**Kick-off: rolling pet camera**

A pet-goods brand wants a camera robot on wheels for owners who leave cats and dogs alone all day. They drive it from a phone, watch the animal and play with it. Nobody is at home to pick the robot up, so it must come upright by itself, however a dog leaves it on a hard floor.

The brand sells online at a middle price and reopens our price every year. It also charges us for returns, so a repairer should reach the battery with a screwdriver. Plan for 50,000 a year.

Targets:
- Fits a 165 mm cube, to pass under sofas, and weighs under 700 g.
- Drives at 0.3 m/s or more and turns on the spot.
- Crosses rug edges and door strips of 5 mm.
- The camera looks from level to at least 40 degrees up, for cats on shelves, and sees in the dark without visible light.
- Throws a laser spot on the floor for play, out to 1 m ahead, class 1 to IEC 60825-1.
- Runs 7 hours at 5 W.
- Charges at 5 V from USB-C, and from the brand's existing dock. The dock has two spring contacts 27 mm apart and 61 mm above the floor, and is found by a 38 kHz infrared beacon.

It works in heated rooms, among pet hair, paws and furniture legs.

We are a plastics moulder with a hand assembly line. Our tools take no more than two side slides, and we have no plastic welding.

---

## What the brief turns into

Self-righting decides most of the design. A ball comes upright by itself if its centre of mass lies far enough under its centre, and if no edge or flat props it on the way.

Energy comes next: 7 h × 5 W = 35 Wh. One 21700 cell of 5 Ah holds 18.5 Wh, so I need two: 10 Ah × 3.7 V = 37 Wh. They weigh about 150 g and must lie low.

I aim at 540 g. The sum of the pieces comes to about 595 g, so I work the loads at 0.6 kg.

## Coming upright, and looking up

| Question | Option | At the brief's limits | Result |
|---|---|---|---|
| Righting | Weighted ball on small wheels | No extra drive | Chosen |
| | Body hung between two 165 mm wheels | A start at 1.2 m/s² needs 0.6 × 1.2 × 0.0825 = 0.059 N·m. The hanging weight gives 0.6 × 9.81 × 0.022 = 0.13 N·m at most, so the body swings 27° | Picture swings at every start |
| | Flat body with a righting arm | 0.6 × 9.81 × 0.0825 = 0.49 N·m to lift it over its edge | An extra, strong drive |
| Looking up | Visor that rolls inside the shell about the ball's centre | Outline stays a ball | Chosen |
| | Camera head on top | 64 g raised by 70 mm lifts the centre of mass 64 × 70 / 595 = 7.5 mm | Uses up the righting margin |

The ball is 143 mm across. A closed crest on top brings the height to 146 mm.

## Keeping the weight low

The cells lie on a closed floor just above the motors. Two steel plates, 31 × 64 × 3 mm each, lie on the belly and weigh 88 g together. I estimate the centre of mass at 21.7 mm under the ball's centre, and 18.4 mm with the camera fully raised. Lying on its face, the ball is propped by the window's edge and needs about 18.0 mm. Without the plates it would have only (595 × 21.7 − 88 × 57.7) / 507 = 15.5 mm.

The side caps could also become a resting place, so their rims are crowned to R180. At the rim's edge the crown slopes 8.5°. The weight's line lies at atan(18.4 / 109) = 9.6° even with the camera raised, so the ball rolls off.

## Wheels, and why the belly is low

Two 37 mm wheels drive, and two 18 mm rollers follow 33 mm behind. Running the wheels against each other turns the whole body, so the camera needs no pan joint.

- **Speed:** 180 rpm × π × 37 mm = 0.35 m/s.
- **Starts and stops:** the centre of mass lies 11.6 mm behind the wheel axle and 44.8 mm above the floor. The rollers lift at 9.81 × 11.6 / 44.8 = 2.5 m/s², so the controller ramps at 1.2.
- **Torque to start:** 0.6 × 1.2 × 0.0185 / 2 = 0.007 N·m a wheel. The gear motor is rated at 0.02 and stalls at 0.08.
- **Torque to turn on the spot:** the rollers carry 2.1 N and must slide sideways. At a friction of 0.3, my assumption, that takes 2.1 × 0.3 × 33 / 67 × 0.0185 = 0.006 N·m a wheel.
- **Torque on a 3 mm step:** the wheels carry 3.8 N, with a lever of √(18.5² − 15.5²) = 10.1 mm. That is 0.019 N·m each. Pulling the rollers up the step then takes 2.1 × 6.7 / 6 = 2.3 N, or 0.021 N·m a motor, just above the rating for a moment.
- **Landings:** a 10 g landing on one tyre, my assumption, is 59 N. On the motor shaft alone it would act 7 mm outside the gear head. Each hub therefore ends in a 5 mm stub that runs in a seat beyond the wheel.

The belly stands 4 mm over the floor and meets a step before the wheels do, so I rate the robot for 3 mm. A higher belly lifts plates, motors and cells, and there is only 0.4 mm of righting margin with the camera raised. Larger wheels that lift the belly would stand further out of the ball, and could prop it. Steps of 5 mm need them all the same. Before release, larger wheels and rollers must lift the belly to 6 mm, in a larger ball, so that they stand out of it no further, and with more counterweight; the 165 mm cube leaves 19 mm of height for this and the 700 g leave 105 g, and whether that is enough must be worked out. Righting and grip must then be tested, and motor torque and the charging tabs' height worked out again.

## The tilting head

The head carries visor, camera, lamps, laser, microphone and motion sensor. It turns 45° on two pivots in the tilt frame. At level, its 64 g about 45 mm ahead of the axis needs 0.064 × 9.81 × 0.045 = 0.03 N·m. A small geared stepper gives 0.03 N·m, and an 18-tooth pinion on a 54-tooth sector makes that 0.03 × 3 × 0.9 = 0.08. The rest is for friction and the harness. The stepper's slip clutch gives way when a paw forces the visor. Moulded stops limit the travel at both ends, and one of them gives the controller its zero.

Four infrared LEDs shine through the visor, which is of black polycarbonate that passes infrared. The same plastic would lead their light into the camera, so an opaque ring surrounds the lens back to the light board.

The laser dips 25°. Its spot starts 0.2 m ahead and lies beyond 1 m at 20° of tilt, above which the controller puts it out.

The camera's 1.5 W goes into a bent aluminium channel of about 50 cm²: 1.5 / (0.005 × 10) = 30 K above the air round it.

## Pieces and how they are made

At 50,000 a year, moulds and press tools suit the pieces made for this robot.

| Piece | Material | Process | What it asks of the shape |
|---|---|---|---|
| Lower and upper shell, crest | PC-ABS | Injection moulding | 1.8 mm shell walls, 0.9 mm rib tips; one slide, for the lower shell's rear recess |
| Side caps, slider, chassis, tilt frame | ABS | Injection moulding | Draft; two slides for the frame's cross holes |
| Visor, rear windows | PC, infrared-passing | Injection moulding | Polished faces, gates at an edge |
| Carrier | PC | Injection moulding | Two slides for its trunnions |
| Hubs, rollers, sector, pivot bush | Acetal | Injection moulding | Running faces true to each other |
| Pinion, lens ring | PA6 | Injection moulding | Thin rim on the ring |
| Tyres | TPE | Injection moulding | Stripped off the core |
| Charging tabs | Phosphor bronze, nickel-plated | Stamping | Bends across the grain |
| Counterweights | Steel, zinc-plated | Stamping | Two equal flat plates |
| Heat spreader | Aluminium, black anodised | Stamping | Both wings folded at one station |
| Pads, cushions, light seal | Foam | Die cutting | Flat outlines |
| Base and light board | FR4 | Etched and reflowed | Base board wraps round the pack |

I buy the motors, stepper, pack, camera module, lens, laser, sensors, sockets and screws.

## Rear panel and wiring

The power slider, reset key, USB-C port and card slot stand in one row, so one level board serves them all. Two tabs 27 mm apart meet the dock's contacts. Three infrared receivers behind dark windows find its beacon.

Fifteen wires in a 3.6 mm sleeve cross the tilt axis between a clip on the head and a fork on the frame. The motors' leads rise in a channel behind the pack.

## Assembly and repair

Most of it drops into the lower shell from above: plates, drives and rollers, chassis, base board, pack, tilt frame, head. The trunnions drop into open cradles, then bush and sector slide over them from outside. The side caps are held between the two shells. Four screws from below close the ball.

For a new battery, those four screws free the top. Two more release the tilt frame, which slides 5.5 mm back from under two headed studs and lifts off with the head on it, once the camera is raised and the leads are unplugged.

## Check against the brief

| Target | Verdict |
|---|---|
| 165 mm cube | Met: 143 × 143 × 146 mm |
| Under 700 g | Met by estimate: 595 g, above my own aim of 540 g |
| Comes upright | To be tested. On its face the estimated margin is 3.7 mm with the camera level and 0.4 mm with it raised |
| 0.3 m/s, turns on the spot | Turning met: 0.006 N·m of the rated 0.02. Speed met at 3.7 V, 0.35 m/s, but missed below 3.7 × 0.30 / 0.35 = 3.2 V at the motors, as on a nearly empty pack. The larger wheels or a faster gear motor must make that up; speed under load is to be tested |
| 5 mm steps | Missed: 3 mm, and the tyres' grip on that is to be tested |
| 40° up | Met: 45° |
| Sight in the dark | Met on visible light: the infrared LEDs work at 940 nm, where 850 nm ones would show a faint red glow. The camera must switch its infrared-cut filter aside and sees 940 nm less well, so its range in the dark is to be tested |
| Laser spot to 1 m, class 1 | Reach met: 117 / tan 5° = 1.3 m at 20° of tilt; class 1 module bought, power to be tested on each robot |
| 7 h at 5 W | Open: 37 / 5 = 7.4 h before converter losses, but 6.7 h if these take a tenth, my assumption. The pack then needs cells of at least 5.3 Ah. To be tested |
| USB-C and dock | Met on contact positions: tabs 27 mm apart, their faces 59 to 63 mm above the floor; finding the dock to be tested |
| Battery by screwdriver | Met: six screws |
| Two slides, no welding | Met: two at most, for frame and carrier; screws, press fits and glue join the pieces |
| Hair, paws, furniture legs | Open: the visor needs a seal. Hair on the axles, and knocks, are to be tested |
| Price | Not costed: pieces, tools and assembly must be, and the brand asked for its figure |

The larger ball, wheels and rollers and the heavier counterweight are not in the model yet: it still has the 143 mm ball with its 37 mm wheels, 18 mm rollers, 4 mm belly height and two 3 mm steel plates.

Other weak spots: a full charge at 1 A takes about 11 h. The visor runs 0.5 mm inside the shell with no seal, so hair and dust can get in: a pile strip must line the window, and the tilt torque be checked with it. At full tilt its lower corners, cut away for the wheel wells, only just reach the window's edge, so a fine gap may show unless the window's lower corners are raised. The processor's temperature depends on how warm the air in the ball becomes, which must be measured before release.

design.py (build123d, millimetres) builds the pieces and their assembly, and ends with product, the parts list, where each made piece names the folder of its shop programs. Its other words: bodies: what moves as one, the first standing still; joins: how the copies of a body hold; joints: a tree, each at 0 in the pose drawn; holds_by: the pair that keeps a setting, or hand, or load; stops: copies that meet at the end of a range; couples: gears, screws, belts and cables; followers: pushed along until they touch; rolls: how it runs on the floor; cables: drawn only; order: each copy with the way it comes from, and how far; show: about six seconds of the product at work; along: threaded on before the wire is fixed; limbs: a latch, tab or flap that bends as part of its piece; yearly: how many are made in a year; spec: the ratings, loads, sizes and flows of such a product; drives: what moves each axis; tools: tool points with their payload. Part 1 of 3:

FILE: design.py
"""Pet camera tumbler robot: a 143 mm ball on two driven wheels and two rollers, with a camera visor that tilts."""
import functools
import math

from build123d import *

# Heights are measured from the ball's centre. The face looks to -y, and +x is the robot's left.

UP, DOWN, LEFT, RIGHT, BACK, FRONT = (0, 0, 1), (0, 0, -1), (1, 0, 0), (-1, 0, 0), (0, 1, 0), (0, -1, 0)
SIDES = (1, -1)
ADD, CUT, CLIP = Mode.ADD, Mode.SUBTRACT, Mode.INTERSECT
FOOT = (Align.CENTER, Align.CENTER, Align.MIN)
DRAFT, DEEP_DRAFT = 1, 0.6

# Thread-forming screws
SMALL_D, SMALL_L, SMALL_PILOT, SMALL_CLEAR, SMALL_BOSS = 2.2, 6.5, 1.75, 2.5, 4.6
LARGE_D, LARGE_L, LARGE_PILOT, LARGE_CLEAR, LARGE_BOSS = 2.6, 10, 2.05, 2.9, 5.4
WASHER_HEAD_D, WASHER_HEAD_L = 6.5, 5

# Ball. Like a tumbler's, its bottom is fuller than the sphere: from FULL_ANGLE off the plumb line the profile is a wider arc
BALL_R, WALL, BELLY_Z, BELLY_FILLET, CENTRE_HEIGHT = 71.5, 1.8, -62.5, 18, 66.5
FULL_ANGLE, FULL_R = 70, 88
ROOM_R = BALL_R - WALL
SEAM_GAP, LIP_H, LIP_T = 0.3, 1.8, 0.8
RIB_T = 0.9  # at the tip of a rib behind the gloss
TOWERS = [(s * x, y) for x, y in ((53, -34), (42, 42.5)) for s in SIDES]
WELL_D, WELL_TOP, TOWER_D, TOWER_TOP = 5.8, 10.2, 8.2, 12  # depth of the screw wells
# Window: the inner edge of one half as (x, degrees above the lens)
WINDOW = [(0, -13.4), (9.5, -13.3), (17, -12.8), (22, -11.7), (25.4, -9.7), (27.2, -5.8), (27.6, 0), (27.4, 17), (26.8, 36),
          (26, 50), (24.8, 61), (22.6, 67.5), (19, 71.2), (13.5, 72.8), (7, 73.3), (0, 73.4)]
WINDOW_LAND, WINDOW_BEVEL = 0.5, 2.1

# Cheeks and side caps; an oval is (half length, half height)
CHEEK_OVAL, CAP_OVAL, CAP_SKIRT_OVAL, RIM_OVAL, PANEL_OVAL = (32, 37.3), (23.5, 29.4), (25.5, 31.3), (19.3, 23.8), (17, 22.4)
RIM_X, RIM_CROWN, CHEEK_SLOPE, CAP_DOME_R = 70.9, 180, (2, 1.46), 100
CAP_WALL, CAP_PLAY, CONE_SINK = 1.6, 0.15, 1.2  # a wall on a cheek's cone measures CONE_SINK times as much along x
CAP_BACK, CAP_SKIRT_T, CAP_CRUSH, KEEPERS_Y, GUIDE_Y = 62.2, 1.2, 0.08, (-7, 0, 7), (22.5, 26.2)
SOUND_SLOTS, SOUND_SLOT_W = [(5.1, 14), (7.3, 8.5)], 1.1
SPEAKER_D, SPEAKER_H, SPEAKER_X = 28, 5, 68

# Crest: its side view as (y, z)
CREST_W, CREST_BEVEL, CREST_WALL = 18, 1.6, 1.5
CREST_NOSE, CREST_ARC, CREST_TAIL = (-27.8, 60), [(-27.2, 72.2), (11, 79.5), (43.5, 73.4)], [(66.5, 38), (61.5, 28)]
CREST_PADS, CREST_PAD_D, CREST_PAD_T, CREST_ROOM_END = [(12, 72), (42, 61)], 7.6, 1.5, 62.4

# Rear panel; places are (x, z)
PANEL_Y, PANEL_T = 59.5, 1.6
RECESS = [(16, -10.9), (21, -11.9), (25, -15.2), (26.9, -20.4), (25.2, -28), (18.6, -34), (10, -36.7), (0, -37.5)]
RECESS_FLARE, RECESS_DEPTH, RECESS_PIVOT = (1.1, 1.21), 12.5, -30
SLIDER_AT, SLIDER_OPENING, SLIDER_TRAVEL, SLIDER_OVERTRAVEL = (19.2, -19.3), (9.8, 5.7), 2, 0.3
LEVER_NOTCH_W, LEVER_NOTCH_TOP, LEVER_NOTCH_FLOOR = 1.8, -0.1, -1
RESET_AT, RESET_D, RESET_NECK, RESET_ROOT, RESET_SLIT, RESET_TRAVEL = (7.8, -20.6), 3.2, 1.3, -13.2, 1, 0.2
RESET_NECK_T = 1
USB_AT, USB_SHELL = (-1.9, -21), (8.94, 3.2)
CARD_AT, CARD_SLOT, CARD_THROAT, PORT_DISH = (-16.9, -21.55), (15.3, 2.4), (13, 1.4), 0.55
EYE_AT, EYE_D, EYE_STEM, EYE_BACK = (39, -12), 11.4, 6.6, 53
BEACON_EYE_AT, BEACON_EYE_D = (0, -29.3), 8
# Minicast infrared receiver: its body, its lens, the lens's height over the body's base, and the legs as trimmed
RECEIVER_BODY, RECEIVER_D, RECEIVER_LENS_Z, RECEIVER_LEG, RECEIVER_PITCH, BEACON_RECEIVER_Y = (5, 6.95, 2.8), 4, 4.2, 0.9, 2.54, 50.8
TAB_X, TAB_W, TAB_T, TAB_TAIL_W, TAB_BEND_R = 13.5, 5.8, 0.3, 3.6, 0.6
TAB_PAD_Y, TAB_HOOK_Z, TAB_STAND, TAB_SHOULDER_Y = 70.5, -3.9, 0.25, 60.5
TAB_SCREW_Y, TAB_HOOK_END, TERMINAL_T = 63.3, 60.3, 0.4
TAB_SEAT = TAB_HOOK_Z + TAB_STAND

# Wheels
AXLE_Y, WHEEL_D, TYRE_X, TYRE_SHOULDER, RIM_D, TREAD_GROOVES, SPOKES = -14.5, 37, (28.5, 38.5), 2.2, 30.4, 8, 6
AXLE_Z = WHEEL_D / 2 - CENTRE_HEIGHT
WHEEL_SLOT_X, WHEEL_SLOT_L, COLLAR_T, DECK_Z = (25.5, 40), 39.6, 1.1, -42.5
TYRE_STRETCH, TYRE_LUGS, TYRE_LUG = 0.3, 6, (1.8, 3, 3)
ROLLER_X, ROLLER_Y, ROLLER_D, ROLLER_W, ROLLER_PIN = 28, 18.5, 18, 5.6, (2, 12)
ROLLER_Z = ROLLER_D / 2 - CENTRE_HEIGHT

# Wheel drive, measured outward from the robot's middle. The hub sits on the gear motor's shaft, and its stub runs in a seat
# beyond the wheel, so that a landing is borne on both sides of the tyre
MOTOR_FACE, MOTOR_W, MOTOR_H, GEAR_HEAD_L, MOTOR_SHAFT_L, MOTOR_PLAY, CRADLE_T = 26.5, 12, 10, 9, 9, 0.03, 1.2
HUB_START, HUB_BOSS_D, STUB_D, STUB_END, STUB_PLAY = 28.1, 6.4, 5, 42.3, 0.12

# Counterweight: steel plates on the belly, which bring the centre of mass 22 mm under the ball's centre
WEIGHT_SIZE, WEIGHT_R, WEIGHT_PLATES, WEIGHT_Y, WEIGHT_HOLES, WEIGHT_HOLE_D = (31, 64, 3), 9, 2, 1.5, [(s * 8, 0) for s in SIDES], 5
WEIGHT_Z = BELLY_Z + WALL
WEIGHT_TOP = WEIGHT_Z + WEIGHT_PLATES * WEIGHT_SIZE[2]

# Chassis, pack and tilt frame. The cells lie full length on the tub's closed floor, with foam at both ends and on top
PACK_W, PACK_H, PACK_L, PACK_Y = 44, 22, 72, -5.7
TUB_X, TUB_WALL, TUB_END_WALL, DECK_T, LID_T = 25.5, 1.7, 2.4, 1.6, 1.8
PAD_SIZE, PAD_Y, PAD_FITTED, CUSHION_SIZE, CUSHION_R, CUSHION_FITTED = (32, 48, 3), 2, 2, (40, 16, 2), 6, 1.3
PACK_Z = DECK_Z + DECK_T + PACK_H / 2
TUB_TOP = PACK_Z + PACK_H / 2 + PAD_FITTED
TUB_Y = tuple(PACK_Y + s * (PACK_L / 2 + CUSHION_FITTED + TUB_END_WALL) for s in (-1, 1))
SADDLES, BUTTRESSES, BUTTRESS_L, LEAD_CHANNEL, ARCH_R = (-36, 24), (-11, 0, 11), 3.6, (4, 1.8), 20
CHASSIS_SCREWS = [(s * x, y) for x, y in ((46.2, AXLE_Y), (39.5, ROLLER_Y)) for s in SIDES]
LID_SCREWS, LID_STUDS, STUD_SLIDE, STUD_PLAY = [(s * 32.6, -24) for s in SIDES], [(s * 27.2, 28) for s in SIDES], 5.5, 0.1
HARNESS_D, HARNESS_FORK = 3.6, (-16, 17)

# Tilt pivots. The carrier's trunnions drop into cradles; sector and bush slide over them, and run in the wider bores outside
POST_X, POST_T, CRADLE_END, POST_BOSS_X, JOURNAL_D, PIVOT_BOSS_D = 20.4, 2.4, 21.9, 26.5, 9, 13.6
TRUNNION_D, TRUNNION_FLATS, TRUNNION_X, PIVOT_SCREW_X = 6, 4.6, (20.2, 22.4, 26.7), 29.1

# Tilt drive; the pinion stands one tooth of the sector under the level of the axis
TILT_RANGE, TILT_MODULE, SECTOR_TEETH, TILT_PINION_TEETH, SECTOR_X = 45, 0.8, 54, 18, (26.7, 30.2)
TILT_CENTRES, MESH_ANGLE = TILT_MODULE * (SECTOR_TEETH + TILT_PINION_TEETH) / 2, -360 / SECTOR_TEETH
PINION_AT = (TILT_CENTRES * math.cos(math.radians(MESH_ANGLE)), TILT_CENTRES * math.sin(math.radians(MESH_ANGLE)))
STEPPER_D, STEPPER_L, STEPPER_OFFSET, STEPPER_EARS, STEPPER_EAR_T, STEPPER_X = 24, 19, 8, 31, 1, 20.4
STEPPER_Z = PINION_AT[1] + STEPPER_OFFSET
TILT_PINION_X, TILT_FLANGE_D = (SECTOR_X[0] - 0.4, SECTOR_X[1] + 0.2), 16.5
SECTOR_POCKET, TOOTH_LEAD = 1.6, 0.7

# Head; depths are measured forward from the tilt axis, places are (x, z)
VISOR_R, VISOR_T, VISOR_HALF_W, VISOR_SPAN = 69.2, 1.6, 29.5, (-60, 77)
LENS_RING_D, GLASS_D, GLASS_DEPTH, APERTURE_D, LAMP_X, LAMP_D, REFLECTOR_H = 14.4, 13, 67.6, 12, 16.8, 10, 4.8
RING_SLEEVE_D, RING_BORE_D, RING_SHOULDER, RING_LEDGE_T = 16.2, 14.3, 0.1, 0.6
MIC_Z, MIC_HOLE, MIC_D, MIC_DEPTH = 14.5, 1.3, 6, 64.2
LASER_Z, LASER_HOLE, LASER_D, LASER_L = 30.2, 4.7, 6, 10
LASER_DEPTH, LASER_RISE, LASER_DIP, BEAM_WAY = 56.1, 2.7, 25, 3
LIGHT_DEPTH, LIGHT_SIZE, LIGHT_SCREWS, BOARD_T = 60, (46.4, 29), [(11, -10.5), (-11, 10.5)], 1.6
INFRARED_LEDS = [(s * 18, z) for s in (-1, 1) for z in (10, -10)]
CARRIER_DEPTH, CARRIER_T, CARRIER_SPIGOT, CARRIER_SCREWS = 54, 2, 0.6, [(s * 26.2, z) for z in (-10.5, 10.5) for s in SIDES]
ARM_X, ARM_ROOT, ARM_HUB_R, ARM_TAIL, ARM_TAIL_R, PLATE_NOTCH = (16.6, 19.7), 9, 7, 12, 3, 11
CAMERA_DEPTH, CAMERA_SIZE, CAMERA_T, PROCESSOR_H, HOLDER_D = 48.4, 32, 1.2, 1.5, 16
CAMERA_SCREWS = [(s * 14, z) for z in (-14, 14) for s in SIDES]
SEAL_SIZE, SEAL_SEAT, ANTENNA_ANGLE = (22.4, 16.2, 3), 2.3, 55
# Heat spreader: a channel whose two wings, 50 cm2 in all, stand back between the carrier's arms
SPREADER_T, SPREADER_BASE, SPREADER_NECK, WING_L, WING_Z, WING_R, CLIP_AT = 0.8, (20, 19), 5, 34, (-12, 23), 2, (6, 26)
SPREADER_DEPTH = CAMERA_DEPTH - CAMERA_T - PROCESSOR_H

# Base board: one half of its outline, with the notch for the motors' leads, its screws, and its sockets as (x, y, turn, ways)
BOARD_TOP = -22.6
BOARD_HALF = [(27, 56.3), (34.8, 50), (34.8, 40.6), (39.8, 35.6), (50.5, 35.6), (57.5, 24), (57.5, -16), (36, -16), (36, -8), (30.6, -8), (30.6, 32.4),
              (26, 37), (5.5, 37), (4.5, 39.4)]
BOARD_LIP = [(-26, 57.65), (11, 57.65), (11, 56.3)]
BOARD_SCREWS = [(s * x, y) for x, y in ((29.5, 46.5), (53, 12)) for s in SIDES]
USB_Y, CARD_Y, RESET_Y, SWITCH_Y = 55.65, 49, 55.3, 54.5
SOCKETS = {"pack": (-45, 31, 0, 3), "head": (-39, -4.5, 90, 15), "speaker": (-45.5, -12.8, 0, 2), "dock": (-4.8, 44, 0, 2),
           "left motor": (3, 44, 0, 2), "right motor": (9.5, 44, 0, 2), "left eye": (45, 31.5, 0, 3), "right eye": (-54, 20, 90, 3), "stepper": (50, 21, 0, 5)}
LIGHT_SOCKET, LASER_SOCKET = (16.7, 8), (-18, 7.5)
# Socket series: pitch, width beyond the pins, depth, height, and height with the plug
PICOBLADE, JST_PH, JST_XH = (1.25, 3, 3.2, 4.2, 5.7), (2, 3.9, 4.5, 6, 8), (2.5, 4.9, 5.75, 7, 9.8)
SERIES = {name: {"pack": JST_XH, "dock": JST_PH}.get(name, PICOBLADE) for name in SOCKETS}


# ---------------------------------------------------------------- features

def lean(length, draft=DRAFT):
    return length * math.tan(math.radians(draft))


def boss(tip, way, d, length, draft=DRAFT, mode=ADD):
    """A drafted round boss that points along way and is d across at its tip."""
    root = Plane(Vector(tip) - Vector(way) * length, z_dir=way)
    return add(Solid.make_cone(d / 2 + lean(length, draft), d / 2, length, root), mode=mode)


def bore(mouth, way, d, depth, draft=0, mode=CUT):
    """A hole that runs along way and is d across at its mouth."""
    plane = Plane(mouth, z_dir=way)
    pin = Solid.make_cone(d / 2, d / 2 - lean(depth, draft), depth, plane) if draft else Solid.make_cylinder(d / 2, depth, plane)
    return add(pin, mode=mode)


def pilot(mouth, way, d, depth, mode=CUT):
    """The cored hole of a thread-forming screw, with its lead-in."""
    half = [(0, 0), (d / 2 + 0.3, 0), (d / 2, 0.3), (d / 2 - lean(depth, DEEP_DRAFT), depth), (0, depth)]
    pin = Solid.revolve(Face(Wire.make_polygon([(r, 0, z) for r, z in half])), 360, Axis.Z)
    return add(pin.moved(Plane(mouth, z_dir=way).location), mode=mode)


def block(x, y, z, mode=ADD):
    """A square block between the ends of three spans."""
    corner = Plane((min(x), min(y), min(z)))
    return add(Solid.make_box(*(abs(b - a) for a, b in (x, y, z)), corner), mode=mode)


def rib(x, y, z, r=0, draft=DEEP_DRAFT, mode=ADD, at_root=False):
    """A drafted block that rises from z[0] to z[1]; the spans x and y hold at its tip, or at its root."""
    height = abs(z[1] - z[0])
    grow = 0 if at_root else lean(height, draft)
    w, h = abs(x[1] - x[0]) + 2 * grow, abs(y[1] - y[0]) + 2 * grow
    with BuildSketch(Plane((sum(x) / 2, sum(y) / 2, z[0]), LEFT, UP if z[1] > z[0] else DOWN)) as root:
        RectangleRounded(w, h, r + grow) if r else Rectangle(w, h)
    return extrude(root.sketch, amount=height, taper=draft, mode=mode)


def turned(*points, mode=ADD):
    """A body of revolution about z through (radius, height) points."""
    with BuildSketch(Plane.XZ) as half:
        with BuildLine():
            Polyline(*points, close=True)
        make_face()
    return revolve(half.sketch, Axis.Z, mode=mode)


def span(middle, size):
    return middle - size / 2, middle + size / 2


def sided(side, values):
    return tuple(side * v for v in values)


def oval(plane, size, grow=0):
    with BuildSketch(plane) as sketch:
        Ellipse(size[0] + grow, size[1] + grow)
    return sketch.sketch


def flatted(plane, d, across, both=True):
    """A round section with one flat or two."""
    with BuildSketch(plane) as sketch:
        Circle(d / 2)
        with Locations((0, 0 if both else (across - d) / 2)):
            Rectangle(d + 1, across, mode=CLIP)
    return sketch.sketch


def gear_outline(plane, module, teeth, first=0, last=None):
    """Involute teeth of 20 degrees, one of them on +x; from first to last it is a sector."""
    pitch_r, pressure = module * teeth / 2, math.radians(20)
    base_r, root_r, tip_r = pitch_r * math.cos(pressure), pitch_r - 1.25 * module, pitch_r + module
    involute = lambda r: math.tan(a := math.acos(min(base_r / r, 1))) - a
    half = lambda r: (math.pi / 2 - 0.1) * module / (2 * pitch_r) + involute(pitch_r) - involute(r)
    at = lambda r, a: (r * math.cos(a), r * math.sin(a))
    flank, step = (max(base_r, root_r), pitch_r, tip_r), 2 * math.pi / teeth
    numbers = range(first, teeth if last is None else last + 1)
    with BuildSketch(plane) as sketch:
        with BuildLine():
            for k in numbers:
                for s in SIDES:
                    ThreePointArc(*(at(r, k * step + s * half(r)) for r in flank))
                    if base_r > root_r:
                        Line(*(at(r, k * step + s * half(r)) for r in (root_r, base_r)))
                Line(*(at(tip_r, k * step + s * half(tip_r)) for s in SIDES))
                if k != last:
                    Line(at(root_r, k * step + half(root_r)), at(root_r, (k + 1) * step - half(root_r)))
            if last is not None:
                Polyline(at(root_r, last * step + half(root_r)), at(5, last * step + 1), at(5, first * step - 1), at(root_r, first * step - half(root_r)))
        make_face()
    return sketch.sketch


# ---------------------------------------------------------------- the skin

@functools.cache
def ball(inset=0):
    """The sphere with its full bottom and flat belly, inset from the outside."""
    r, belly, full = BALL_R - inset, BELLY_Z + inset, FULL_R - inset
    way = Vector(math.sin(math.radians(FULL_ANGLE)), -math.cos(math.radians(FULL_ANGLE)))
    centre = way * (BALL_R - FULL_R)
    edge = (centre.X + math.sqrt(full ** 2 - (belly - centre.Y) ** 2), belly)
    with BuildPart() as body:
        with BuildSketch(Plane((0, 0, 0), FRONT, RIGHT)) as half:
            with BuildLine():
                ThreePointArc((0, r), (r, 0), way * r)
                RadiusArc(way * r, edge, full)
                Polyline(edge, (0, belly), (0, r))
            make_face()
            fillet(half.vertices().sort_by_distance((*edge, 0))[0], BELLY_FILLET - inset)
        revolve(axis=Axis.Z)
    return body.part


def cheek_cone(start, end, sunk=0):
    """The oval cone of a side, about z."""
    size = lambda x: [r + slope * (RIM_X - sunk - x) for r, slope in zip(RIM_OVAL, CHEEK_SLOPE)]
    with BuildPart() as cone:
        loft([oval(Plane.XY.offset(x), size(x)) for x in (start, end)], ruled=True)
    return cone.part


@functools.cache
def skin(inset=0):
    """The ball with its two cheeks, inset from the outside."""
    sunk = CONE_SINK * inset
    with BuildPart() as cheek:
        add(cheek_cone(58 - sunk, 71 - sunk, sunk))
        extrude(oval(Plane.XY.offset(54), CHEEK_OVAL, -inset), amount=18, mode=CLIP)
    with BuildPart() as body:
        add(ball(inset))
        for s in SIDES:
            add(Plane((0, 0, 0), UP, (s, 0, 0)).location * Rot(0, 0, 90) * cheek.part)
    return body.part


def cap_opening(grow=0):
    with BuildPart() as prism:
        extrude(oval(Plane.YZ, CAP_OVAL, CAP_PLAY + grow), amount=100, both=True)
    return prism.part


def window_edges():
    """The window's edge at the foot of its bevel, and where the bevel has left the ball."""
    r = ROOM_R + WINDOW_LAND
    marks = WINDOW + [(-x, a) for x, a in WINDOW[-2:0:-1]]
    foot = [Vector(x, 0, 0) + Vector(0, -math.cos(math.radians(a)), math.sin(math.radians(a))) * math.sqrt(r * r - x * x) for x, a in marks]
    top = []
    for before, point, after in zip(foot[-1:] + foot, foot, foot[1:] + foot[:1]):
        outward = ((after - point).normalized() + (point - before).normalized()).cross(point).normalized()
        top.append(point + (outward * WINDOW_BEVEL + point.normalized() * (BALL_R - r)) * 1.4)
    return foot, top


@functools.cache
def window():
    foot, top = window_edges()
    run = [0]
    for a, b in zip(foot, foot[1:] + foot[:1]):
        run.append(run[-1] + (b - a).length)
    rings = [Wire([Edge.make_spline(points, periodic=True, parameters=run)]) for points in (foot, top)]
    return Solid.make_loft([Vertex(0, 0, 0), *rings, Vertex(0, -170, 100)], ruled=True)


def recess_outline(depth, grow=0, skirt=False):
    """The rear recess at a depth behind its panel. With a skirt its sides run straight down: the wall as seen from inside."""
    wide, high = (1 + (flare - 1) * depth / RECESS_DEPTH for flare in RECESS_FLARE)
    half = [(x * wide + grow * (x > RECESS[0][0]) * x / RECESS[3][0], RECESS_PIVOT + (z - RECESS_PIVOT) * high + grow * (z - RECESS[3][1]) / (RECESS[0][1] - RECESS[3][1])) for x, z in RECESS]
    with BuildSketch(Plane.XZ.offset(-PANEL_Y - depth)) as sketch:
        with BuildLine():
            Line((-half[0][0], half[0][1]), half[0])
            if skirt:
                Spline(half[:4], tangents=[(1, 0), (0.02, -1)], tangent_scalars=(1, 1))
                Spline([(-x, z) for x, z in half[:4]], tangents=[(-1, 0), (-0.02, -1)], tangent_scalars=(1, 1))
                Polyline(half[3], (half[3][0] + 0.6, -50), (-half[3][0] - 0.6, -50), (-half[3][0], half[3][1]))
            else:
                Spline(half + [(-x, z) for x, z in half[-2::-1]], tangents=[(1, 0), (1, 0)], tangent_scalars=(1, 1))
        make_face()
    return sketch.sketch


def recess_wall(thin=0):
    """The wall round the rear recess, as it stands into the shell."""
    with BuildPart() as wall:
        loft([recess_outline(depth, 1.9 - thin, skirt=True) for depth in (-3, RECESS_DEPTH)], ruled=True)
        rib((-40, 40), (PANEL_Y - PANEL_T + 0.03 + thin, 80), (-52, -3), mode=CLIP)
        # The neck of the reset key is thinned from inside, so that it springs
        rib(span(RESET_AT[0], RESET_NECK + RESET_SLIT + 2 * thin), (50, PANEL_Y - RESET_NECK_T + thin), (0, RESET_AT[1] + RESET_D / 2 - thin), mode=CUT)
    return wall.part


def wheel_slots():
    """What is cored from below. The nose of each motor's cradle stands into its wheel's slot."""
    with BuildPart() as slots:
        for s in SIDES:
            rib(sided(s, WHEEL_SLOT_X), span(AXLE_Y, WHEEL_SLOT_L), (-70, DECK_Z), r=0.8)
            rib(span(s * ROLLER_X, ROLLER_W + 0.7), span(ROLLER_Y, ROLLER_D + 1.4), (-70, DECK_Z), r=0.8)
            add(cradle_nose(s), mode=CUT)
    return slots.part


def cradle_nose(side):
    with BuildPart() as nose:
        rib(sided(side, (WHEEL_SLOT_X[0] - 1, MOTOR_FACE + CRADLE_T - 0.05)), span(AXLE_Y, MOTOR_W + 2 * CRADLE_T), (DECK_Z, AXLE_Z - MOTOR_H / 2 - CRADLE_T))
    return nose.part


def tie(x, y, z):
    """A thin rib from a screw boss straight out to the shell's wall."""
    with BuildPart() as web:
        rib((math.hypot(x, y), BALL_R + 2), span(0, RIB_T), z, draft=0.5)
    return add(web.part.rotate(Axis.Z, math.degrees(math.atan2(y, x))))


def lead_in(side, z, up):
    """The ramp on a keeper's tip at that height, which takes the skirt of a cap."""
    with BuildSketch(Plane.XZ) as ramp:
        Polygon(*[(side * (CAP_BACK + x), z + up * h) for x, h in ((-0.7, -0.1), (0.2, -0.1), (0.2, 2.6))[::side * up]], align=None)
    return extrude(ramp.sketch, amount=GUIDE_Y[1] - 0.5, both=True, mode=CUT)


def cap_keepers(up):
    """Three gussets behind the skirt of each cap. Their draft wedges its shoulder against the cheek, and they take a hand's push on it."""
    tip = CAP_OVAL[1] - 3
    face = CAP_BACK + CAP_CRUSH - lean(CAP_SKIRT_OVAL[1] - tip, DEEP_DRAFT)
    with BuildPart() as keepers:
        for s in SIDES:
            for y in KEEPERS_Y:
                rib(sided(s, (face - 6, face)), span(y, RIB_T), (up * 46, up * tip))
            lead_in(s, up * tip, up)
    return keepers.part


def cap_guides():
    """An angle rib at each side of a cap's skirt holds the cap upright until the upper shell is on."""
    top, foot, (lip, web) = -0.5, -30, GUIDE_Y
    face = CAP_BACK + CAP_CRUSH - lean(15, DEEP_DRAFT)
    with BuildPart() as guides:
        for s in SIDES:
            for end in SIDES:
                rib(sided(s, (face - 1.5, 70)), sided(end, (web, web + RIB_T)), (foot, top))
                rib(sided(s, (face - 1.6, face)), sided(end, (lip, web + RIB_T / 2)), (foot, top))
            lead_in(s, top, -1)
    return guides.part


def open_seat(plane, d, height, flare=0):
    """A half-round seat that is open upward, with draft; flare is a lead-in at its mouth."""
    r, top = d / 2, d / 2 + lean(height)
    side = [(r, 0), (top, height - 2 * flare), (top + flare, height)] if flare else [(r, 0), (top, height)]
    with BuildSketch(plane) as sketch:
        with BuildLine():
            ThreePointArc((-r, 0), (0, -r), (r, 0))
            Polyline(*side, *[(-x, y) for x, y in side[::-1]])
        make_face()
    return sketch.sketch


def lower_shell_holes():
    """Cradles of the gear motors, seats of the hubs' stubs and the roller pins, and the screw holes."""
    heel, width, depth = MOTOR_FACE - GEAR_HEAD_L, MOTOR_W + 2 * MOTOR_PLAY, DECK_Z - AXLE_Z
    across = lambda s, x: Plane((s * x, AXLE_Y, AXLE_Z), BACK, LEFT)
    with BuildPart() as holes:
        for s in SIDES:
            rib(sided(s, (heel - MOTOR_PLAY, MOTOR_FACE + MOTOR_PLAY)), span(AXLE_Y, width), (DECK_Z + 1, AXLE_Z - MOTOR_H / 2), draft=0.5)
            rib(sided(s, (heel + 0.1, WHEEL_SLOT_X[0] - COLLAR_T - 0.3)), span(AXLE_Y, width - 0.3), (AXLE_Z, WEIGHT_Z + 0.2))
            with BuildPart(mode=Mode.PRIVATE) as can:
                extrude(open_seat(across(s, heel - CRADLE_T / 2), MOTOR_W + 0.2, depth + 0.5), amount=CRADLE_T, both=True)
                block(span(0, 60), span(AXLE_Y, 20), (AXLE_Z - MOTOR_H / 2, 0), CLIP)
            add(can.part)
            extrude(open_seat(across(s, MOTOR_FACE + CRADLE_T / 2), 4.3, depth, 0.4), amount=CRADLE_T, both=True)
            extrude(open_seat(across(s, (WHEEL_SLOT_X[1] + STUB_END) / 2), STUB_D + 2 * STUB_PLAY, depth, 0.4), amount=1.7, both=True)
            pilot((s * TAB_X, TAB_SCREW_Y, TAB_SEAT), DOWN, SMALL_PILOT, WASHER_HEAD_L - 0.15, ADD)
            rib(span(s * ROLLER_X, ROLLER_PIN[1] + 0.2), span(ROLLER_Y, ROLLER_PIN[0] + 0.05), (DECK_Z + 1, ROLLER_Z - ROLLER_PIN[0] / 2))
        for x, y in TOWERS:
            bore((x, y, WELL_TOP - 1), UP, LARGE_CLEAR, 4, mode=ADD)
        for x, y in CHASSIS_SCREWS:
            pilot((x, y, DECK_Z), DOWN, SMALL_PILOT, math.sqrt(ROOM_R ** 2 - x * x - y * y) + DECK_Z + 0.8, ADD)
        for x, y in BOARD_SCREWS:
            pilot((x, y, BOARD_TOP - BOARD_T), DOWN, SMALL_PILOT, 16, ADD)
        for x, y in WEIGHT_HOLES:
            pilot((x, WEIGHT_Y + y, WEIGHT_TOP - 0.3), DOWN, SMALL_PILOT, WASHER_HEAD_L + 0.5, ADD)
    return holes.part


def rear_openings():
    inside = PANEL_Y - PANEL_T - 1
    with BuildPart() as openings:
        with BuildSketch(Plane.XZ.offset(-inside)):
            with Locations(SLIDER_AT):
                RectangleRounded(*SLIDER_OPENING, 0.8)
            with Locations(USB_AT):
                SlotOverall(USB_SHELL[0] + 0.4, USB_SHELL[1] + 0.4)
            with Locations(CARD_AT):
                Rectangle(*CARD_THROAT)
            with Locations(BEACON_EYE_AT):
                Circle(EYE_STEM / 2 + 0.05)
            with Locations([(s * TAB_X, RECESS[0][1] - 0.5) for s in SIDES]):
                Rectangle(TAB_TAIL_W + 0.1, 1)
            with Locations(RESET_AT):  # the reset key is a tongue that a slit cuts free
                for grow, mode in ((RESET_SLIT, ADD), (0, CUT)):
                    Circle(RESET_D / 2 + grow, mode=mode)
                    Rectangle(RESET_NECK + 2 * grow, RESET_ROOT - RESET_AT[1], align=(Align.CENTER, Align.MIN), mode=mode)
        extrude(amount=inside - PANEL_Y)
        with BuildSketch(Plane.XZ.offset(-PANEL_Y)):
            with Locations(USB_AT):
                RectangleRounded(11.4, 5.6, 1.8)
            with Locations(CARD_AT):
                Ellipse(CARD_SLOT[0] / 2 - 0.2, 3.2)
        extrude(amount=PORT_DISH)
        # The card's slot is a funnel, whose throat is lower than the holder's mouth
        for depth, size in ((0, CARD_SLOT), (PORT_DISH, CARD_SLOT), (PANEL_T, CARD_THROAT)):
            with BuildSketch(Plane.XZ.offset(depth - PANEL_Y)), Locations(CARD_AT):
                Rectangle(*size)
        loft(ruled=True)
        for s in SIDES:
            block(span(s * TAB_X, TAB_W + 0.2), (66.5, 73), (TAB_HOOK_Z, TAB_HOOK_Z + 1))
            bore((s * EYE_AT[0], EYE_BACK - 2, EYE_AT[1]), BACK, EYE_STEM + 0.1, 15, mode=ADD)
            add(eye_blank(0.1).moved(eye_place(s)))
    return openings.part


def make_lower_shell():
    with BuildPart(mode=Mode.PRIVATE) as fittings:
        add(recess_wall())
        for x, y in TOWERS:
            boss((x, y, TOWER_TOP), UP, TOWER_D, TOWER_TOP + 52, DEEP_DRAFT)
            tie(x, y, (-42, -12))
        for s in SIDES:
            rib(sided(s, (WHEEL_SLOT_X[0] - COLLAR_T, WHEEL_SLOT_X[1] + COLLAR_T)), span(AXLE_Y, WHEEL_SLOT_L + 2 * COLLAR_T), (-63, DECK_Z), r=2)
            rib(span(s * ROLLER_X, ROLLER_W + 0.7 + 2 * COLLAR_T), (AXLE_Y + WHEEL_SLOT_L / 2 + 0.5, ROLLER_Y + ROLLER_D / 2 + 0.7 + COLLAR_T), (-63, DECK_Z), r=0.5)
            rib(span(s * ROLLER_X, ROLLER_PIN[1] + 2.8), span(ROLLER_Y, 4.8), (-63, DECK_Z), r=1)
            rib(sided(s, (MOTOR_FACE - GEAR_HEAD_L - CRADLE_T, WHEEL_SLOT_X[0])), span(AXLE_Y, MOTOR_W + 2 * CRADLE_T + 0.1), (-63, DECK_Z), r=0.5)
            add(cradle_nose(s))
            rib(sided(s, (WHEEL_SLOT_X[1] + 0.5, STUB_END - 0.4)), span(AXLE_Y, STUB_D + 4), (-63, DECK_Z))
            boss((s * TAB_X, TAB_SCREW_Y, TAB_SEAT), UP, SMALL_BOSS, 6)
        for x, y in CHASSIS_SCREWS:
            boss((x, y, DECK_Z), UP, SMALL_BOSS - 0.2, 20, DEEP_DRAFT)
        for x, y in BOARD_SCREWS:
            boss((x, y, BOARD_TOP - BOARD_T), UP, SMALL_BOSS - 0.2, 28, DEEP_DRAFT)
        for x, y in WEIGHT_HOLES:  # short of the top plate's upper face, so that the screws clamp it
            boss((x, WEIGHT_Y + y, WEIGHT_TOP - 0.3), UP, SMALL_BOSS, 7)
        add(cap_keepers(-1))
        add(cap_guides())
        add(skin(WALL / 2), mode=CLIP)
    with BuildPart(mode=Mode.PRIVATE) as lip:
        turned((ROOM_R - 1, 0), (ROOM_R + LIP_T, 0), (ROOM_R + LIP_T - 0.05, LIP_H), (ROOM_R - 1, LIP_H))
        for s in SIDES:
            rib(sided(s, (55, 75)), span(0, 2 * CHEEK_OVAL[0] - 2), (LIP_H + 1, 0), mode=CUT)
    with BuildPart() as shell:
        add(skin())
        split(bisect_by=Plane.XY, keep=Keep.BOTTOM)
        add(lip.part)
        add(skin(WALL), mode=CUT)
        add(window(), mode=CUT)
        add(cap_opening(), mode=CUT)
        add(fittings.part)
        add(wheel_slots(), mode=CUT)
        for x, y in TOWERS:
            boss((x, y, WELL_TOP), UP, WELL_D, WELL_TOP + 58, DEEP_DRAFT, CUT)
        add(lower_shell_holes(), mode=CUT)
        for s in SIDES:  # pads of the charging tabs
            block(span(s * TAB_X, TAB_W + 0.2), (TAB_PAD_Y - 2, TAB_PAD_Y), (TAB_HOOK_Z, TAB_HOOK_Z - 4))
        loft([recess_outline(depth) for depth in (0, RECESS_DEPTH)], ruled=True, mode=CUT)
        add(rear_openings(), mode=CUT)
    return shell.part


def make_upper_shell():
    with BuildPart(mode=Mode.PRIVATE) as fittings:
        for x, y in TOWERS:
            boss((x, y, TOWER_TOP), DOWN, LARGE_BOSS - 0.4, 32, DEEP_DRAFT)
            tie(x, y, (42, TOWER_TOP + 1))
        add(cap_keepers(1))
        add(skin(WALL / 2), mode=CLIP)
    with BuildPart() as shell:
        add(skin())
        split(bisect_by=Plane.XY.offset(SEAM_GAP), keep=Keep.TOP)
        for y, z in CREST_PADS:
            boss((0, y, z), UP, CREST_PAD_D, 8)
        boss((0, 0, CREST_PADS[0][1]), UP, 6, 2)  # the sprue's pad, under the crest
        add(skin(WALL), mode=CUT)
        bore((0, 0, 0), UP, 2 * (ROOM_R + LIP_T + 0.1), LIP_H, DRAFT)
        add(window(), mode=CUT)
        add(cap_opening(), mode=CUT)
        add(fittings.part)
        for x, y in TOWERS:  # cored up to the wall
            pilot((x, y, TOWER_TOP), UP, LARGE_PILOT, math.sqrt(ROOM_R ** 2 - (math.hypot(x, y) + LARGE_PILOT / 2) ** 2) - TOWER_TOP)
        for y, z in CREST_PADS:
            boss((0, y, z - CREST_PAD_T), UP, 4.8, 8, mode=CUT)
            bore((0, y, z), DOWN, SMALL_CLEAR, 3)
    return shell.part


def crest_outline(x, inset=0):
    with BuildSketch(Plane.YZ.offset(x)) as side:
        with BuildLine():
            ThreePointArc(*CREST_ARC)
            Polyline(CREST_ARC[-1], *CREST_TAIL, (0, 28), CREST_NOSE, CREST_ARC[0])
        make_face()
        for corner, r in ((CREST_ARC[0], 4), (CREST_ARC[-1], 8), (CREST_TAIL[0], 3)):
            fillet(side.vertices().sort_by_distance((*corner, 0))[0], r)
        if inset:
            offset(amount=-inset)
    return side.sketch


def crest_room():
    with BuildPart() as room:
        extrude(crest_outline(0, CREST_WALL), amount=CREST_W / 2, both=True)
        rib(span(0, CREST_W - 2 * CREST_WALL + 0.2), (-40, CREST_ROOM_END), (30, 80), mode=CLIP, at_root=True)
        for y, z in CREST_PADS:
            boss((0, y, z), DOWN, SMALL_BOSS, 15, mode=CUT)
    return room.part


def make_crest():
    half = CREST_W / 2
    with BuildPart() as crest:
        loft([crest_outline(x, inset) for x, inset in ((-half - 0.3, CREST_BEVEL + 0.3), (CREST_BEVEL - half, 0), (half - CREST_BEVEL, 0), (half + 0.3, CREST_BEVEL + 0.3))], ruled=True)
        with BuildSketch():
            Polygon((half + 0.3, 60), (half - 0.4, 90), (0.4 - half, 90), (-half - 0.3, 60), align=None)
        revolve(axis=Axis.X, mode=CLIP)
        add(crest_room(), mode=CUT)
        add(crest_seat(), mode=CUT)
        for (y, z), depth in zip(CREST_PADS, (5.9, 10)):
            pilot((0, y, z), UP, SMALL_PILOT, depth)
    return crest.part


def crest_seat(grow=0):
    """The crest sits on the ball, and its nose dips into the window."""
    with BuildPart() as seat:
        Sphere(BALL_R + grow, rotation=(0, 90, 0))
        with BuildSketch(Plane.YZ):
            Polygon((-17.8, 70), (-20.9, 66.9), (-20.9, 50), (-40, 50), (-40, 70), align=None)
        extrude(amount=15, both=True, mode=CUT)
        Sphere(ROOM_R + 0.2 + grow, rotation=(0, 90, 0))
    return seat.part


def cap_dome(inset=0):
    return Solid.make_sphere(CAP_DOME_R - inset, Plane((0, 0, BALL_R - CAP_DOME_R), DOWN, LEFT))


def cap_room(share=1):
    """The hollow of a cap, which leaves that share of its walls."""
    wall = share * CAP_WALL
    with BuildPart(mode=Mode.PRIVATE) as skirt:
        loft([oval(Plane.XY.offset(x), CAP_SKIRT_OVAL, -share * CAP_SKIRT_T - lean(x - CAP_BACK)) for x in (CAP_BACK - 1, 68)], ruled=True)
        add(cheek_cone(CAP_BACK - 2, 67, sunk=CONE_SINK * (WALL + share * CAP_SKIRT_T)), mode=CLIP)
    with BuildPart() as room:
        loft([oval(Plane.XY.offset(x), CAP_OVAL, -wall - lean(x - 62)) for x in (62, 72)], ruled=True)
        add(cheek_cone(59, 71.8, sunk=CONE_SINK * wall), mode=CLIP)
        add(cap_dome(wall), mode=CLIP)
        add(skirt.part)
    return room.part


def make_side_cap():
    """Its axis is z, and y is up. Its shoulder seats all round on the inside of the cheek."""
    with BuildPart(mode=Mode.PRIVATE) as shoulder:
        loft([oval(Plane.XY.offset(x), CAP_SKIRT_OVAL, -lean(x - CAP_BACK)) for x in (CAP_BACK, 68)], ruled=True)
        add(cheek_cone(CAP_BACK - 1, 67.6, sunk=CONE_SINK * WALL), mode=CLIP)
    with BuildPart(mode=Mode.PRIVATE) as panel:
        extrude(oval(Plane.XY.offset(66), PANEL_OVAL, 0.9), amount=7)
        add(cap_dome(), mode=CLIP)
    with BuildPart() as cap:
        loft([oval(Plane.XY.offset(x), CAP_OVAL, lean(65 - x, DEEP_DRAFT)) for x in (CAP_BACK + 1, 72)], ruled=True)
        add(cheek_cone(60, 71.3), mode=CLIP)
        with Locations((0, 0, RIM_X - RIM_CROWN)):
            Cylinder(RIM_CROWN, 80, rotation=(0, 90, 0), mode=CLIP)
        loft([oval(Plane.XY.offset(x), PANEL_OVAL, grow) for x, grow in ((68.5, -1), (71.5, 1.2))], ruled=True, mode=CUT)
        add(panel.part)
        add(shoulder.part)
        add(cap_room(), mode=CUT)
        # Seat of the speaker
        r = SPEAKER_D / 2
        turned((r + 0.1, SPEAKER_X - 2.5), (r + 1.3, SPEAKER_X - 2.5), (r + 1.4, 69.4), (r - 1.1, 69.4), (r - 1.1, SPEAKER_X), (r + 0.05, SPEAKER_X))
        with BuildSketch(Plane.XY.offset(66)):
            for y, length in SOUND_SLOTS:
                with Locations([(s * y, 0) for s in SIDES]):
                    SlotOverall(length, SOUND_SLOT_W, rotation=90)
        extrude(amount=7, mode=CUT)
    return cap.part


# ---------------------------------------------------------------- rear fittings

def eye_place(side):
    """An outer rear window looks along y; its own +x points away from the ball's centre."""
    return Plane((side * EYE_AT[0], 0, EYE_AT[1]), (side * EYE_AT[0], 0, EYE_AT[1]), BACK).location


def eye_blank(grow=0):
    """The head of an outer rear window, which follows the ball; with grow, its seat."""
    centre = Plane((-math.hypot(*EYE_AT), 0, 0), LEFT, BACK)
    with BuildPart() as head:
        bore((0, 0, 50), UP, EYE_D + 2 * grow, 18, mode=ADD)
        add(Solid.make_sphere(BALL_R + 0.2 + 10 * grow, centre), mode=CLIP)
        add(Solid.make_sphere(BALL_R - 1, centre), mode=CUT)
    return head.part


def make_rear_window():
    with BuildPart() as eye:
        boss((0, 0, EYE_BACK), DOWN, EYE_STEM - 0.2, 9, DEEP_DRAFT)
        add(Solid.make_sphere(BALL_R - 0.5, Plane((-math.hypot(*EYE_AT), 0, 0), LEFT, BACK)), mode=CLIP)
        add(eye_blank())
        bore((0, 0, EYE_BACK), UP, RECEIVER_D + 0.1, 2.8)
    return eye.part


def make_middle_window():
    r, stem = BEACON_EYE_D / 2, EYE_STEM / 2
    with BuildPart() as eye:
        with BuildSketch(Plane.XZ):
            with BuildLine():
                RadiusArc((0, 2.2), (r, 0.7), 6)
                Polyline((r, 0.7), (r, 0), (stem, 0), (stem - 0.05, -2.8), (RECEIVER_D / 2 + 0.05, -2.8), (RECEIVER_D / 2 + 0.05, 0), (0, 0), (0, 2.2))
            make_face()
        revolve(axis=Axis.Z)
    return eye.part


def make_slider():
    """Its face looks along z from the panel's outside, and y is up."""
    w, h = SLIDER_OPENING[0] - SLIDER_TRAVEL - 2 * SLIDER_OVERTRAVEL, SLIDER_OPENING[1] - 0.3
    back = -PANEL_T - 0.3
    with BuildPart() as slider:
        with BuildSketch(Plane.XY.offset(back)):
            RectangleRounded(SLIDER_OPENING[0] + SLIDER_TRAVEL + 1.6, h + 1.8, 0.8)
        extrude(amount=-1)
        with BuildSketch(Plane.XY.offset(back)):
            RectangleRounded(w, h, 0.8)
        extrude(amount=0.6 - back)
        with BuildSketch(Plane.XZ):
            with Locations((0, 0.6)), GridLocations(0.9, 0, 7, 1):
                RegularPolygon(0.25, 4)
        extrude(amount=h, both=True, mode=CUT)
        block(span(0, LEVER_NOTCH_W), (-h, LEVER_NOTCH_TOP), (back - 1, LEVER_NOTCH_FLOOR), CUT)
    return slider.part


def tab_path():
    """The middle of a tab's strip as (y, z): its hook, which is screwed down inside, its face, down into the recess, and its tail in the panel's slot."""
    slope = (RECESS_FLARE[1] - 1) * (RECESS[0][1] - RECESS_PIVOT) / RECESS_DEPTH
    clear = TAB_STAND + TAB_T / 2
    face, top, heel = TAB_PAD_Y + clear, TAB_HOOK_Z + clear, RECESS[0][1] - clear
    return [(TAB_HOOK_END, top), (face, top), (face, heel + slope * (face - PANEL_Y)), (PANEL_Y, heel), (PANEL_Y - PANEL_T - 0.6, heel)]


def make_charging_tab():
    with BuildPart() as tab:
        with BuildSketch(Plane.YZ):
            with BuildLine():
                FilletPolyline(*tab_path(), radius=TAB_BEND_R + TAB_T / 2)
            trace(line_width=TAB_T)
        extrude(amount=TAB_W / 2, both=True)
        for s in SIDES:
            block(sided(s, (TAB_TAIL_W / 2, TAB_W)), (0, TAB_SHOULDER_Y), (-20, RECESS[0][1] + 2), CUT)
        bore((0, TAB_SCREW_Y, TAB_SEAT), UP, SMALL_CLEAR, TAB_T)
    return tab.part


# ---------------------------------------------------------------- wheels and their drive; z runs outward along the axle

def tyre_lugs():
    """Lugs on the rim, and their pockets in the tyre, keep it from slipping and from coming off."""
    with BuildPart() as lugs:
        with PolarLocations(RIM_D / 2, TYRE_LUGS), Locations((0, 0, sum(TYRE_X) / 2)):
            Box(*TYRE_LUG)
    return lugs.part


def make_tyre():
    middle, width = sum(TYRE_X) / 2, TYRE_X[1] - TYRE_X[0]
    with BuildPart() as tyre:
        with BuildSketch(Plane.XZ) as section:
            with Locations(((WHEEL_D + RIM_D) / 4, middle)):
                Rectangle((WHEEL_D - RIM_D) / 2, width)
            fillet(section.vertices().group_by(Axis.X)[-1], TYRE_SHOULDER)
        revolve(axis=Axis.Z)
        with PolarLocations(WHEEL_D / 2, TREAD_GROOVES, 180 / TREAD_GROOVES), Locations((0, 0, middle)):
            Box(1.4, 1.3, width, mode=CUT)
        add(tyre_lugs(), mode=CUT)
    return tyre.part


def make_wheel_hub():
    inner, outer, r = TYRE_X[0] + 0.3, TYRE_X[1] - 0.6, RIM_D / 2 + TYRE_STRETCH
    crown, boss_r, shoulder, shaft_end = (sum(TYRE_X) - TYRE_LUG[2]) / 2, HUB_BOSS_D / 2, WHEEL_SLOT_X[1] - 0.5, MOTOR_FACE + MOTOR_SHAFT_L
    with BuildPart() as hub:
        turned((0, HUB_START), (boss_r, HUB_START), (boss_r, inner), (r - 0.06, inner), (r, crown), (r - 0.1, outer), (r - 1.45, outer), (r - 1.6, inner + 1.4),
               (boss_r, inner + 1.4), (boss_r - 0.15, shoulder), (STUB_D / 2, shoulder), (STUB_D / 2, STUB_END - 0.3), (STUB_D / 2 - 0.3, STUB_END), (0, STUB_END))
        add(tyre_lugs())
        for k in range(SPOKES):
            with BuildPart(mode=Mode.PRIVATE) as spoke:
                rib((2.5, r - 0.8), span(0, 1), (inner + 1, outer - 3.5))
            add(spoke.part.rotate(Axis.Z, 360 * k / SPOKES + 15))
        # The bore grips the N20's shaft, 3 mm and 2.5 over its flat
        extrude(flatted(Plane.XY.offset(HUB_START), 2.92, 2.42, both=False), amount=shaft_end + 0.2 - HUB_START, mode=CUT)
        bore((0, 0, HUB_START), UP, 3.1, 0.5)
        bore((0, 0, HUB_START), UP, 3.9, 1, 45)
        bore((0, 0, STUB_END), DOWN, 2, STUB_END - shaft_end - 1.6, DRAFT)
    return hub.part

def make_roller():
    r, w, hole = ROLLER_D / 2, ROLLER_W / 2, ROLLER_PIN[0] / 2 + 0.1
    with BuildPart() as roller:
        with BuildSketch(Plane.XZ) as section:
            half = [(hole, w + 0.15), (2.3, w + 0.15), (2.4, 0.7), (r - 1.9, 0.7), (r - 1.8, w), (r, w)]
            Polygon(*[(x, -z) for x, z in half], *half[::-1], align=None)
            fillet(section.vertices().group_by(Axis.X)[-1], 1.1)
        revolve(axis=Axis.Z)
    return roller.part


# ---------------------------------------------------------------- chassis and tilt frame

def arch(side, wall=0):
    """The room over a wheel; with wall, the mudguard round it."""
    with BuildPart() as hood:
        rib(sided(side, (WHEEL_SLOT_X[0] - wall, WHEEL_SLOT_X[1] + wall)), span(AXLE_Y, 50), (DECK_Z, -20), at_root=True)
        add(Solid.make_cylinder(ARCH_R + wall, 100, Plane((-50, AXLE_Y, AXLE_Z), DOWN, LEFT)), mode=CLIP)
    return hood.part


def chassis_hollows():
    """What is cored from below."""
    with BuildPart() as hollows:
        for s in SIDES:
            add(arch(s))
        for x, y in LID_STUDS:
            bore((x, y, DECK_Z), UP, 2.6, 18, DEEP_DRAFT, ADD)
    return hollows.part


def make_counterweight():
    with BuildPart() as plate:
        with BuildSketch():
            RectangleRounded(*WEIGHT_SIZE[:2], WEIGHT_R)
            with Locations(WEIGHT_HOLES):
                Circle(WEIGHT_HOLE_D / 2, mode=CUT)
        extrude(amount=WEIGHT_SIZE[2])
    return plate.part


def make_chassis():
    floor, inner, stud_top = DECK_Z + DECK_T, TUB_X - TUB_WALL, TUB_TOP + LID_T + STUD_PLAY
    with BuildPart(mode=Mode.PRIVATE) as saddles:  # they keep the pack in the middle, and carry none of its weight
        for y in SADDLES:
            rib(span(0, 2 * inner + 1), span(y, 1.2), (floor, PACK_Z - 2))
        with BuildSketch(Plane.XZ):
            with Locations((0, PACK_Z)):
                SlotOverall(PACK_W + 0.4, PACK_H + 0.4)
                Rectangle(PACK_W - 10, PACK_H + 1)
        extrude(amount=50, both=True, mode=CUT)
    with BuildPart() as chassis:
        rib(span(0, 2 * TUB_X + 0.4), TUB_Y, (DECK_Z, TUB_TOP), r=3, at_root=True)
        for s in SIDES:
            add(arch(s, DECK_T))
        with BuildSketch(Plane.XY.offset(DECK_Z)):
            for s in SIDES:
                with Locations((s * 30, ROLLER_Y - 0.5)):
                    RectangleRounded(12, 26, 2)
            for x, y in CHASSIS_SCREWS:
                with Locations((x - math.copysign(2, x), y)):
                    RectangleRounded(10, 7, 2)
            with Locations((0, TUB_Y[0])):
                RectangleRounded(2 * BUTTRESSES[-1] + 6, 2 * BUTTRESS_L + 1, 1)
        extrude(amount=DECK_T)
        for x in BUTTRESSES:  # they back the front wall against the pack in a fall on the face
            rib(span(x, 1.3), (TUB_Y[0] - BUTTRESS_L + 0.3, TUB_Y[0] + 1), (floor, TUB_TOP - 3))
        for s in SIDES:  # the motors' leads stand between these while the base board goes in
            rib(span(s * (LEAD_CHANNEL[0] / 2 + 0.85), 1.3), (TUB_Y[1] - 1, TUB_Y[1] + LEAD_CHANNEL[1]), (DECK_Z, TUB_TOP - 2))
        for x, y in LID_SCREWS:  # two gussets each take a push on the visor
            boss((x, y, TUB_TOP), UP, SMALL_BOSS, TUB_TOP - floor, DEEP_DRAFT)
            rib((x, math.copysign(inner + 1, x)), span(y, 1.2), (floor, TUB_TOP - 0.3))
            rib(span(x, 1.2), (y, y + 12.5), (floor, TUB_TOP - 0.3))
        for x, y in LID_STUDS:
            boss((x, y, stud_top), UP, SMALL_BOSS, stud_top - floor, DEEP_DRAFT)
        rib(span(0, 2 * inner), (TUB_Y[0] + TUB_END_WALL, TUB_Y[1] - TUB_END_WALL), (TUB_TOP + 1, floor), r=1, mode=CUT)
        add(saddles.part)
        add(chassis_hollows(), mode=CUT)
        rib((-TUB_X - 1, -inner + 1), span(19, 6), (TUB_TOP + 1, TUB_TOP - 6), mode=CUT)  # way of the pack's lead
        rib(span(0, 1), span(AXLE_Y, MOTOR_W), (DECK_Z, AXLE_Z - 2))  # it parts the terminals of the two motors
        for s in SIDES:  # pads that hold the gear heads down, and tongues that close the seats of the stubs and roller pins
            rib(sided(s, (MOTOR_FACE - GEAR_HEAD_L + 0.2, WHEEL_SLOT_X[0] - 0.1)), span(AXLE_Y, MOTOR_W - 0.4), (DECK_Z, AXLE_Z + MOTOR_H / 2))
            rib(sided(s, (WHEEL_SLOT_X[1] + 0.1, STUB_END - 0.4)), span(AXLE_Y, STUB_D), (DECK_Z, AXLE_Z + STUB_D / 2 + STUB_PLAY))
            for end in SIDES:
                rib(span(s * ROLLER_X + end * (ROLLER_PIN[1] / 2 - 1.2), 1.9), span(ROLLER_Y, ROLLER_PIN[0] - 0.2), (DECK_Z, ROLLER_Z + ROLLER_PIN[0] / 2))
        for x, y in CHASSIS_SCREWS:
            bore((x, y, DECK_Z), UP, SMALL_CLEAR, DECK_T)
        for x, y in LID_SCREWS:
            pilot((x, y, TUB_TOP), DOWN, SMALL_PILOT, 8.6)
        for x, y in LID_STUDS:
            pilot((x, y, stud_top), DOWN, SMALL_PILOT, 8)
    return chassis.part


def stepper_ears():
    return [(PINION_AT[0] + s * STEPPER_EARS / 2, STEPPER_Z) for s in SIDES]


def post_face(z):
    """Where a post's drafted inner face lies at a height."""
    return POST_X + lean(z - TUB_TOP - LID_T, DEEP_DRAFT)


def stepper_seat():
    return post_face(STEPPER_Z - 3)


def arm_edge(depth):
    """Half the height of a carrier arm, so far in front of the axis."""
    return ARM_HUB_R + (ARM_ROOT - ARM_HUB_R) * depth / (CARRIER_DEPTH - CARRIER_T)


def trunnion_seat(x, high):
    return open_seat(Plane.YZ.offset(x), TRUNNION_D + 0.3, high + 0.05, 0.8)


def post_top(side):
    return STEPPER_Z + 4.5 if side > 0 else PIVOT_BOSS_D / 2 + 1.2


def make_tilt_frame():
    """Its rear ears slide under the heads of two studs, and its two screws stand beside the visor, so that it comes off the pack with the head on it."""
    top, tilt = TUB_TOP + LID_T, math.radians(TILT_RANGE)
    with BuildPart() as frame:
        with BuildSketch(Plane.XY.offset(TUB_TOP)):
            with Locations((0, 2)):
                RectangleRounded(2 * TUB_X - 0.2, 60, 2)
            with Locations((POST_X + POST_T / 2 - 2, 38)):
                RectangleRounded(POST_T + 5, 22, 1)
            with Locations((0, LID_SCREWS[0][1])):
                SlotCenterToCenter(2 * LID_SCREWS[0][0], 7)
            with Locations(LID_SCREWS):
                Circle(SMALL_CLEAR / 2, mode=CUT)
            with Locations((0, LID_STUDS[0][1] + 2)):
                RectangleRounded(2 * LID_STUDS[0][0] + 8.6, 7.6, 0.8)
            with Locations([(x, y - STUD_SLIDE / 2) for x, y in LID_STUDS]):
                SlotCenterToCenter(STUD_SLIDE, SMALL_BOSS + 0.3, rotation=90, mode=CUT)
            with Locations([(x, y - STUD_SLIDE) for x, y in LID_STUDS]):
                Circle(WASHER_HEAD_D / 2 + 0.25, mode=CUT)
            with Locations((0, TUB_Y[1])):  # clear of the motors' leads as it slides
                RectangleRounded(2 * LEAD_CHANNEL[0] + 2, 2 * STUD_SLIDE + 2, 2, mode=CUT)
        extrude(amount=LID_T)
        for s, rear in ((1, 48.5), (-1, 11)):
            with BuildPart(mode=Mode.PRIVATE) as post:
                with BuildSketch(Plane.YZ) as side:
                    Polygon((-12, top), (rear, top), (rear - 0.5 if s > 0 else 8.5, post_top(s)), (-8.5, post_top(s)), align=None)
                    fillet(side.vertices().group_by(Axis.Y)[-1], 2.5)
                extrude(amount=s * 30)
                rib(sided(s, (POST_X, POST_X + POST_T)), (-20, 60), (top, 15), mode=CLIP, at_root=True)
            add(post.part)
            boss((s * POST_BOSS_X, 0, 0), (s, 0, 0), PIVOT_BOSS_D, 4.5)
            extrude(trunnion_seat(s * POST_BOSS_X, post_top(s)), amount=7, both=True, mode=CUT)
            bore((s * POST_BOSS_X, 0, 0), (-s, 0, 0), JOURNAL_D + 0.2, POST_BOSS_X - CRADLE_END)
            bore((s * POST_BOSS_X, 0, 0), (-s, 0, 0), JOURNAL_D + 1.2, 0.6, 45)
            rib(sided(s, (14, 29)), span(-25, 1.4), (top, -arm_edge(25.7)))  # it stops the carrier where the camera is level
        rib(span(0, 29), span(-25, 1.4), (top, top + 2))
        # The carrier's tail meets this rib at full tilt
        rib((-POST_X - 0.5, -ARM_X[0] + 1), span(ARM_TAIL * math.cos(tilt), 1.4), (top, -ARM_TAIL * math.sin(tilt) - ARM_TAIL_R))
        for s in SIDES:  # the sleeved harness is pressed into this fork
            rib(span(HARNESS_FORK[0], 4), span(HARNESS_FORK[1] + s * (HARNESS_D / 2 + 0.6), 1.4), (top, top + 10))
        rib(span(HARNESS_FORK[0], 1.4), span(HARNESS_FORK[1], HARNESS_D + 1), (top, top + 4))
        bore((POST_X - 1, *PINION_AT), LEFT, 9.2, 5)
        for y, z in stepper_ears():
            boss((POST_BOSS_X - 0.3, y, z), LEFT, SMALL_BOSS, 4.2)
            bore((POST_X - 1, y, z), LEFT, SMALL_PILOT, 8)
    return frame.part


def sector_pocket():
    with BuildSketch(Plane.XY.offset(SECTOR_X[1])) as pocket:
        with BuildLine():
            outer, inner = CenterArc((0, 0), 18.4, MESH_ANGLE, 46), CenterArc((0, 0), 7, MESH_ANGLE, 46)
            Line(outer @ 0, inner @ 0)
            Line(outer @ 1, inner @ 1)
        make_face()
    return pocket.sketch


def journal():
    """What the sector and the pivot bush share: a journal that slides over the flats of a trunnion, and the hole of its screw."""
    (_, start, end), r = TRUNNION_X, JOURNAL_D / 2
    turned((0, start), (r - 0.45, start), (r - 0.05, start + 0.4), (r, end), (0, end))
    extrude(flatted(Plane.XY.offset(start), TRUNNION_D + 0.06, TRUNNION_FLATS + 0.06), amount=end - start, mode=CUT)
    bore((0, 0, start), UP, TRUNNION_D + 0.7, 1.1, 45)
    bore((0, 0, end), UP, LARGE_CLEAR, 4)


def make_tilt_sector():
    """The left pivot: its journal runs in the post, and its flats drive the carrier."""
    (start, end), tip = SECTOR_X, TILT_MODULE * (SECTOR_TEETH / 2 + 1)
    with BuildPart() as sector:
        extrude(gear_outline(Plane.XY.offset(start), TILT_MODULE, SECTOR_TEETH, -2, 7), amount=end - start)
        turned((tip - 2 * TOOTH_LEAD, start), (tip + 1, start), (tip + 1, start + TOOTH_LEAD + 0.5), mode=CUT)
        bore((0, 0, start), UP, PIVOT_BOSS_D, end - start, mode=ADD)
        extrude(sector_pocket(), amount=-SECTOR_POCKET, mode=CUT)
        journal()
        bore((0, 0, end), DOWN, 9, end - PIVOT_SCREW_X, 10)
    return sector.part
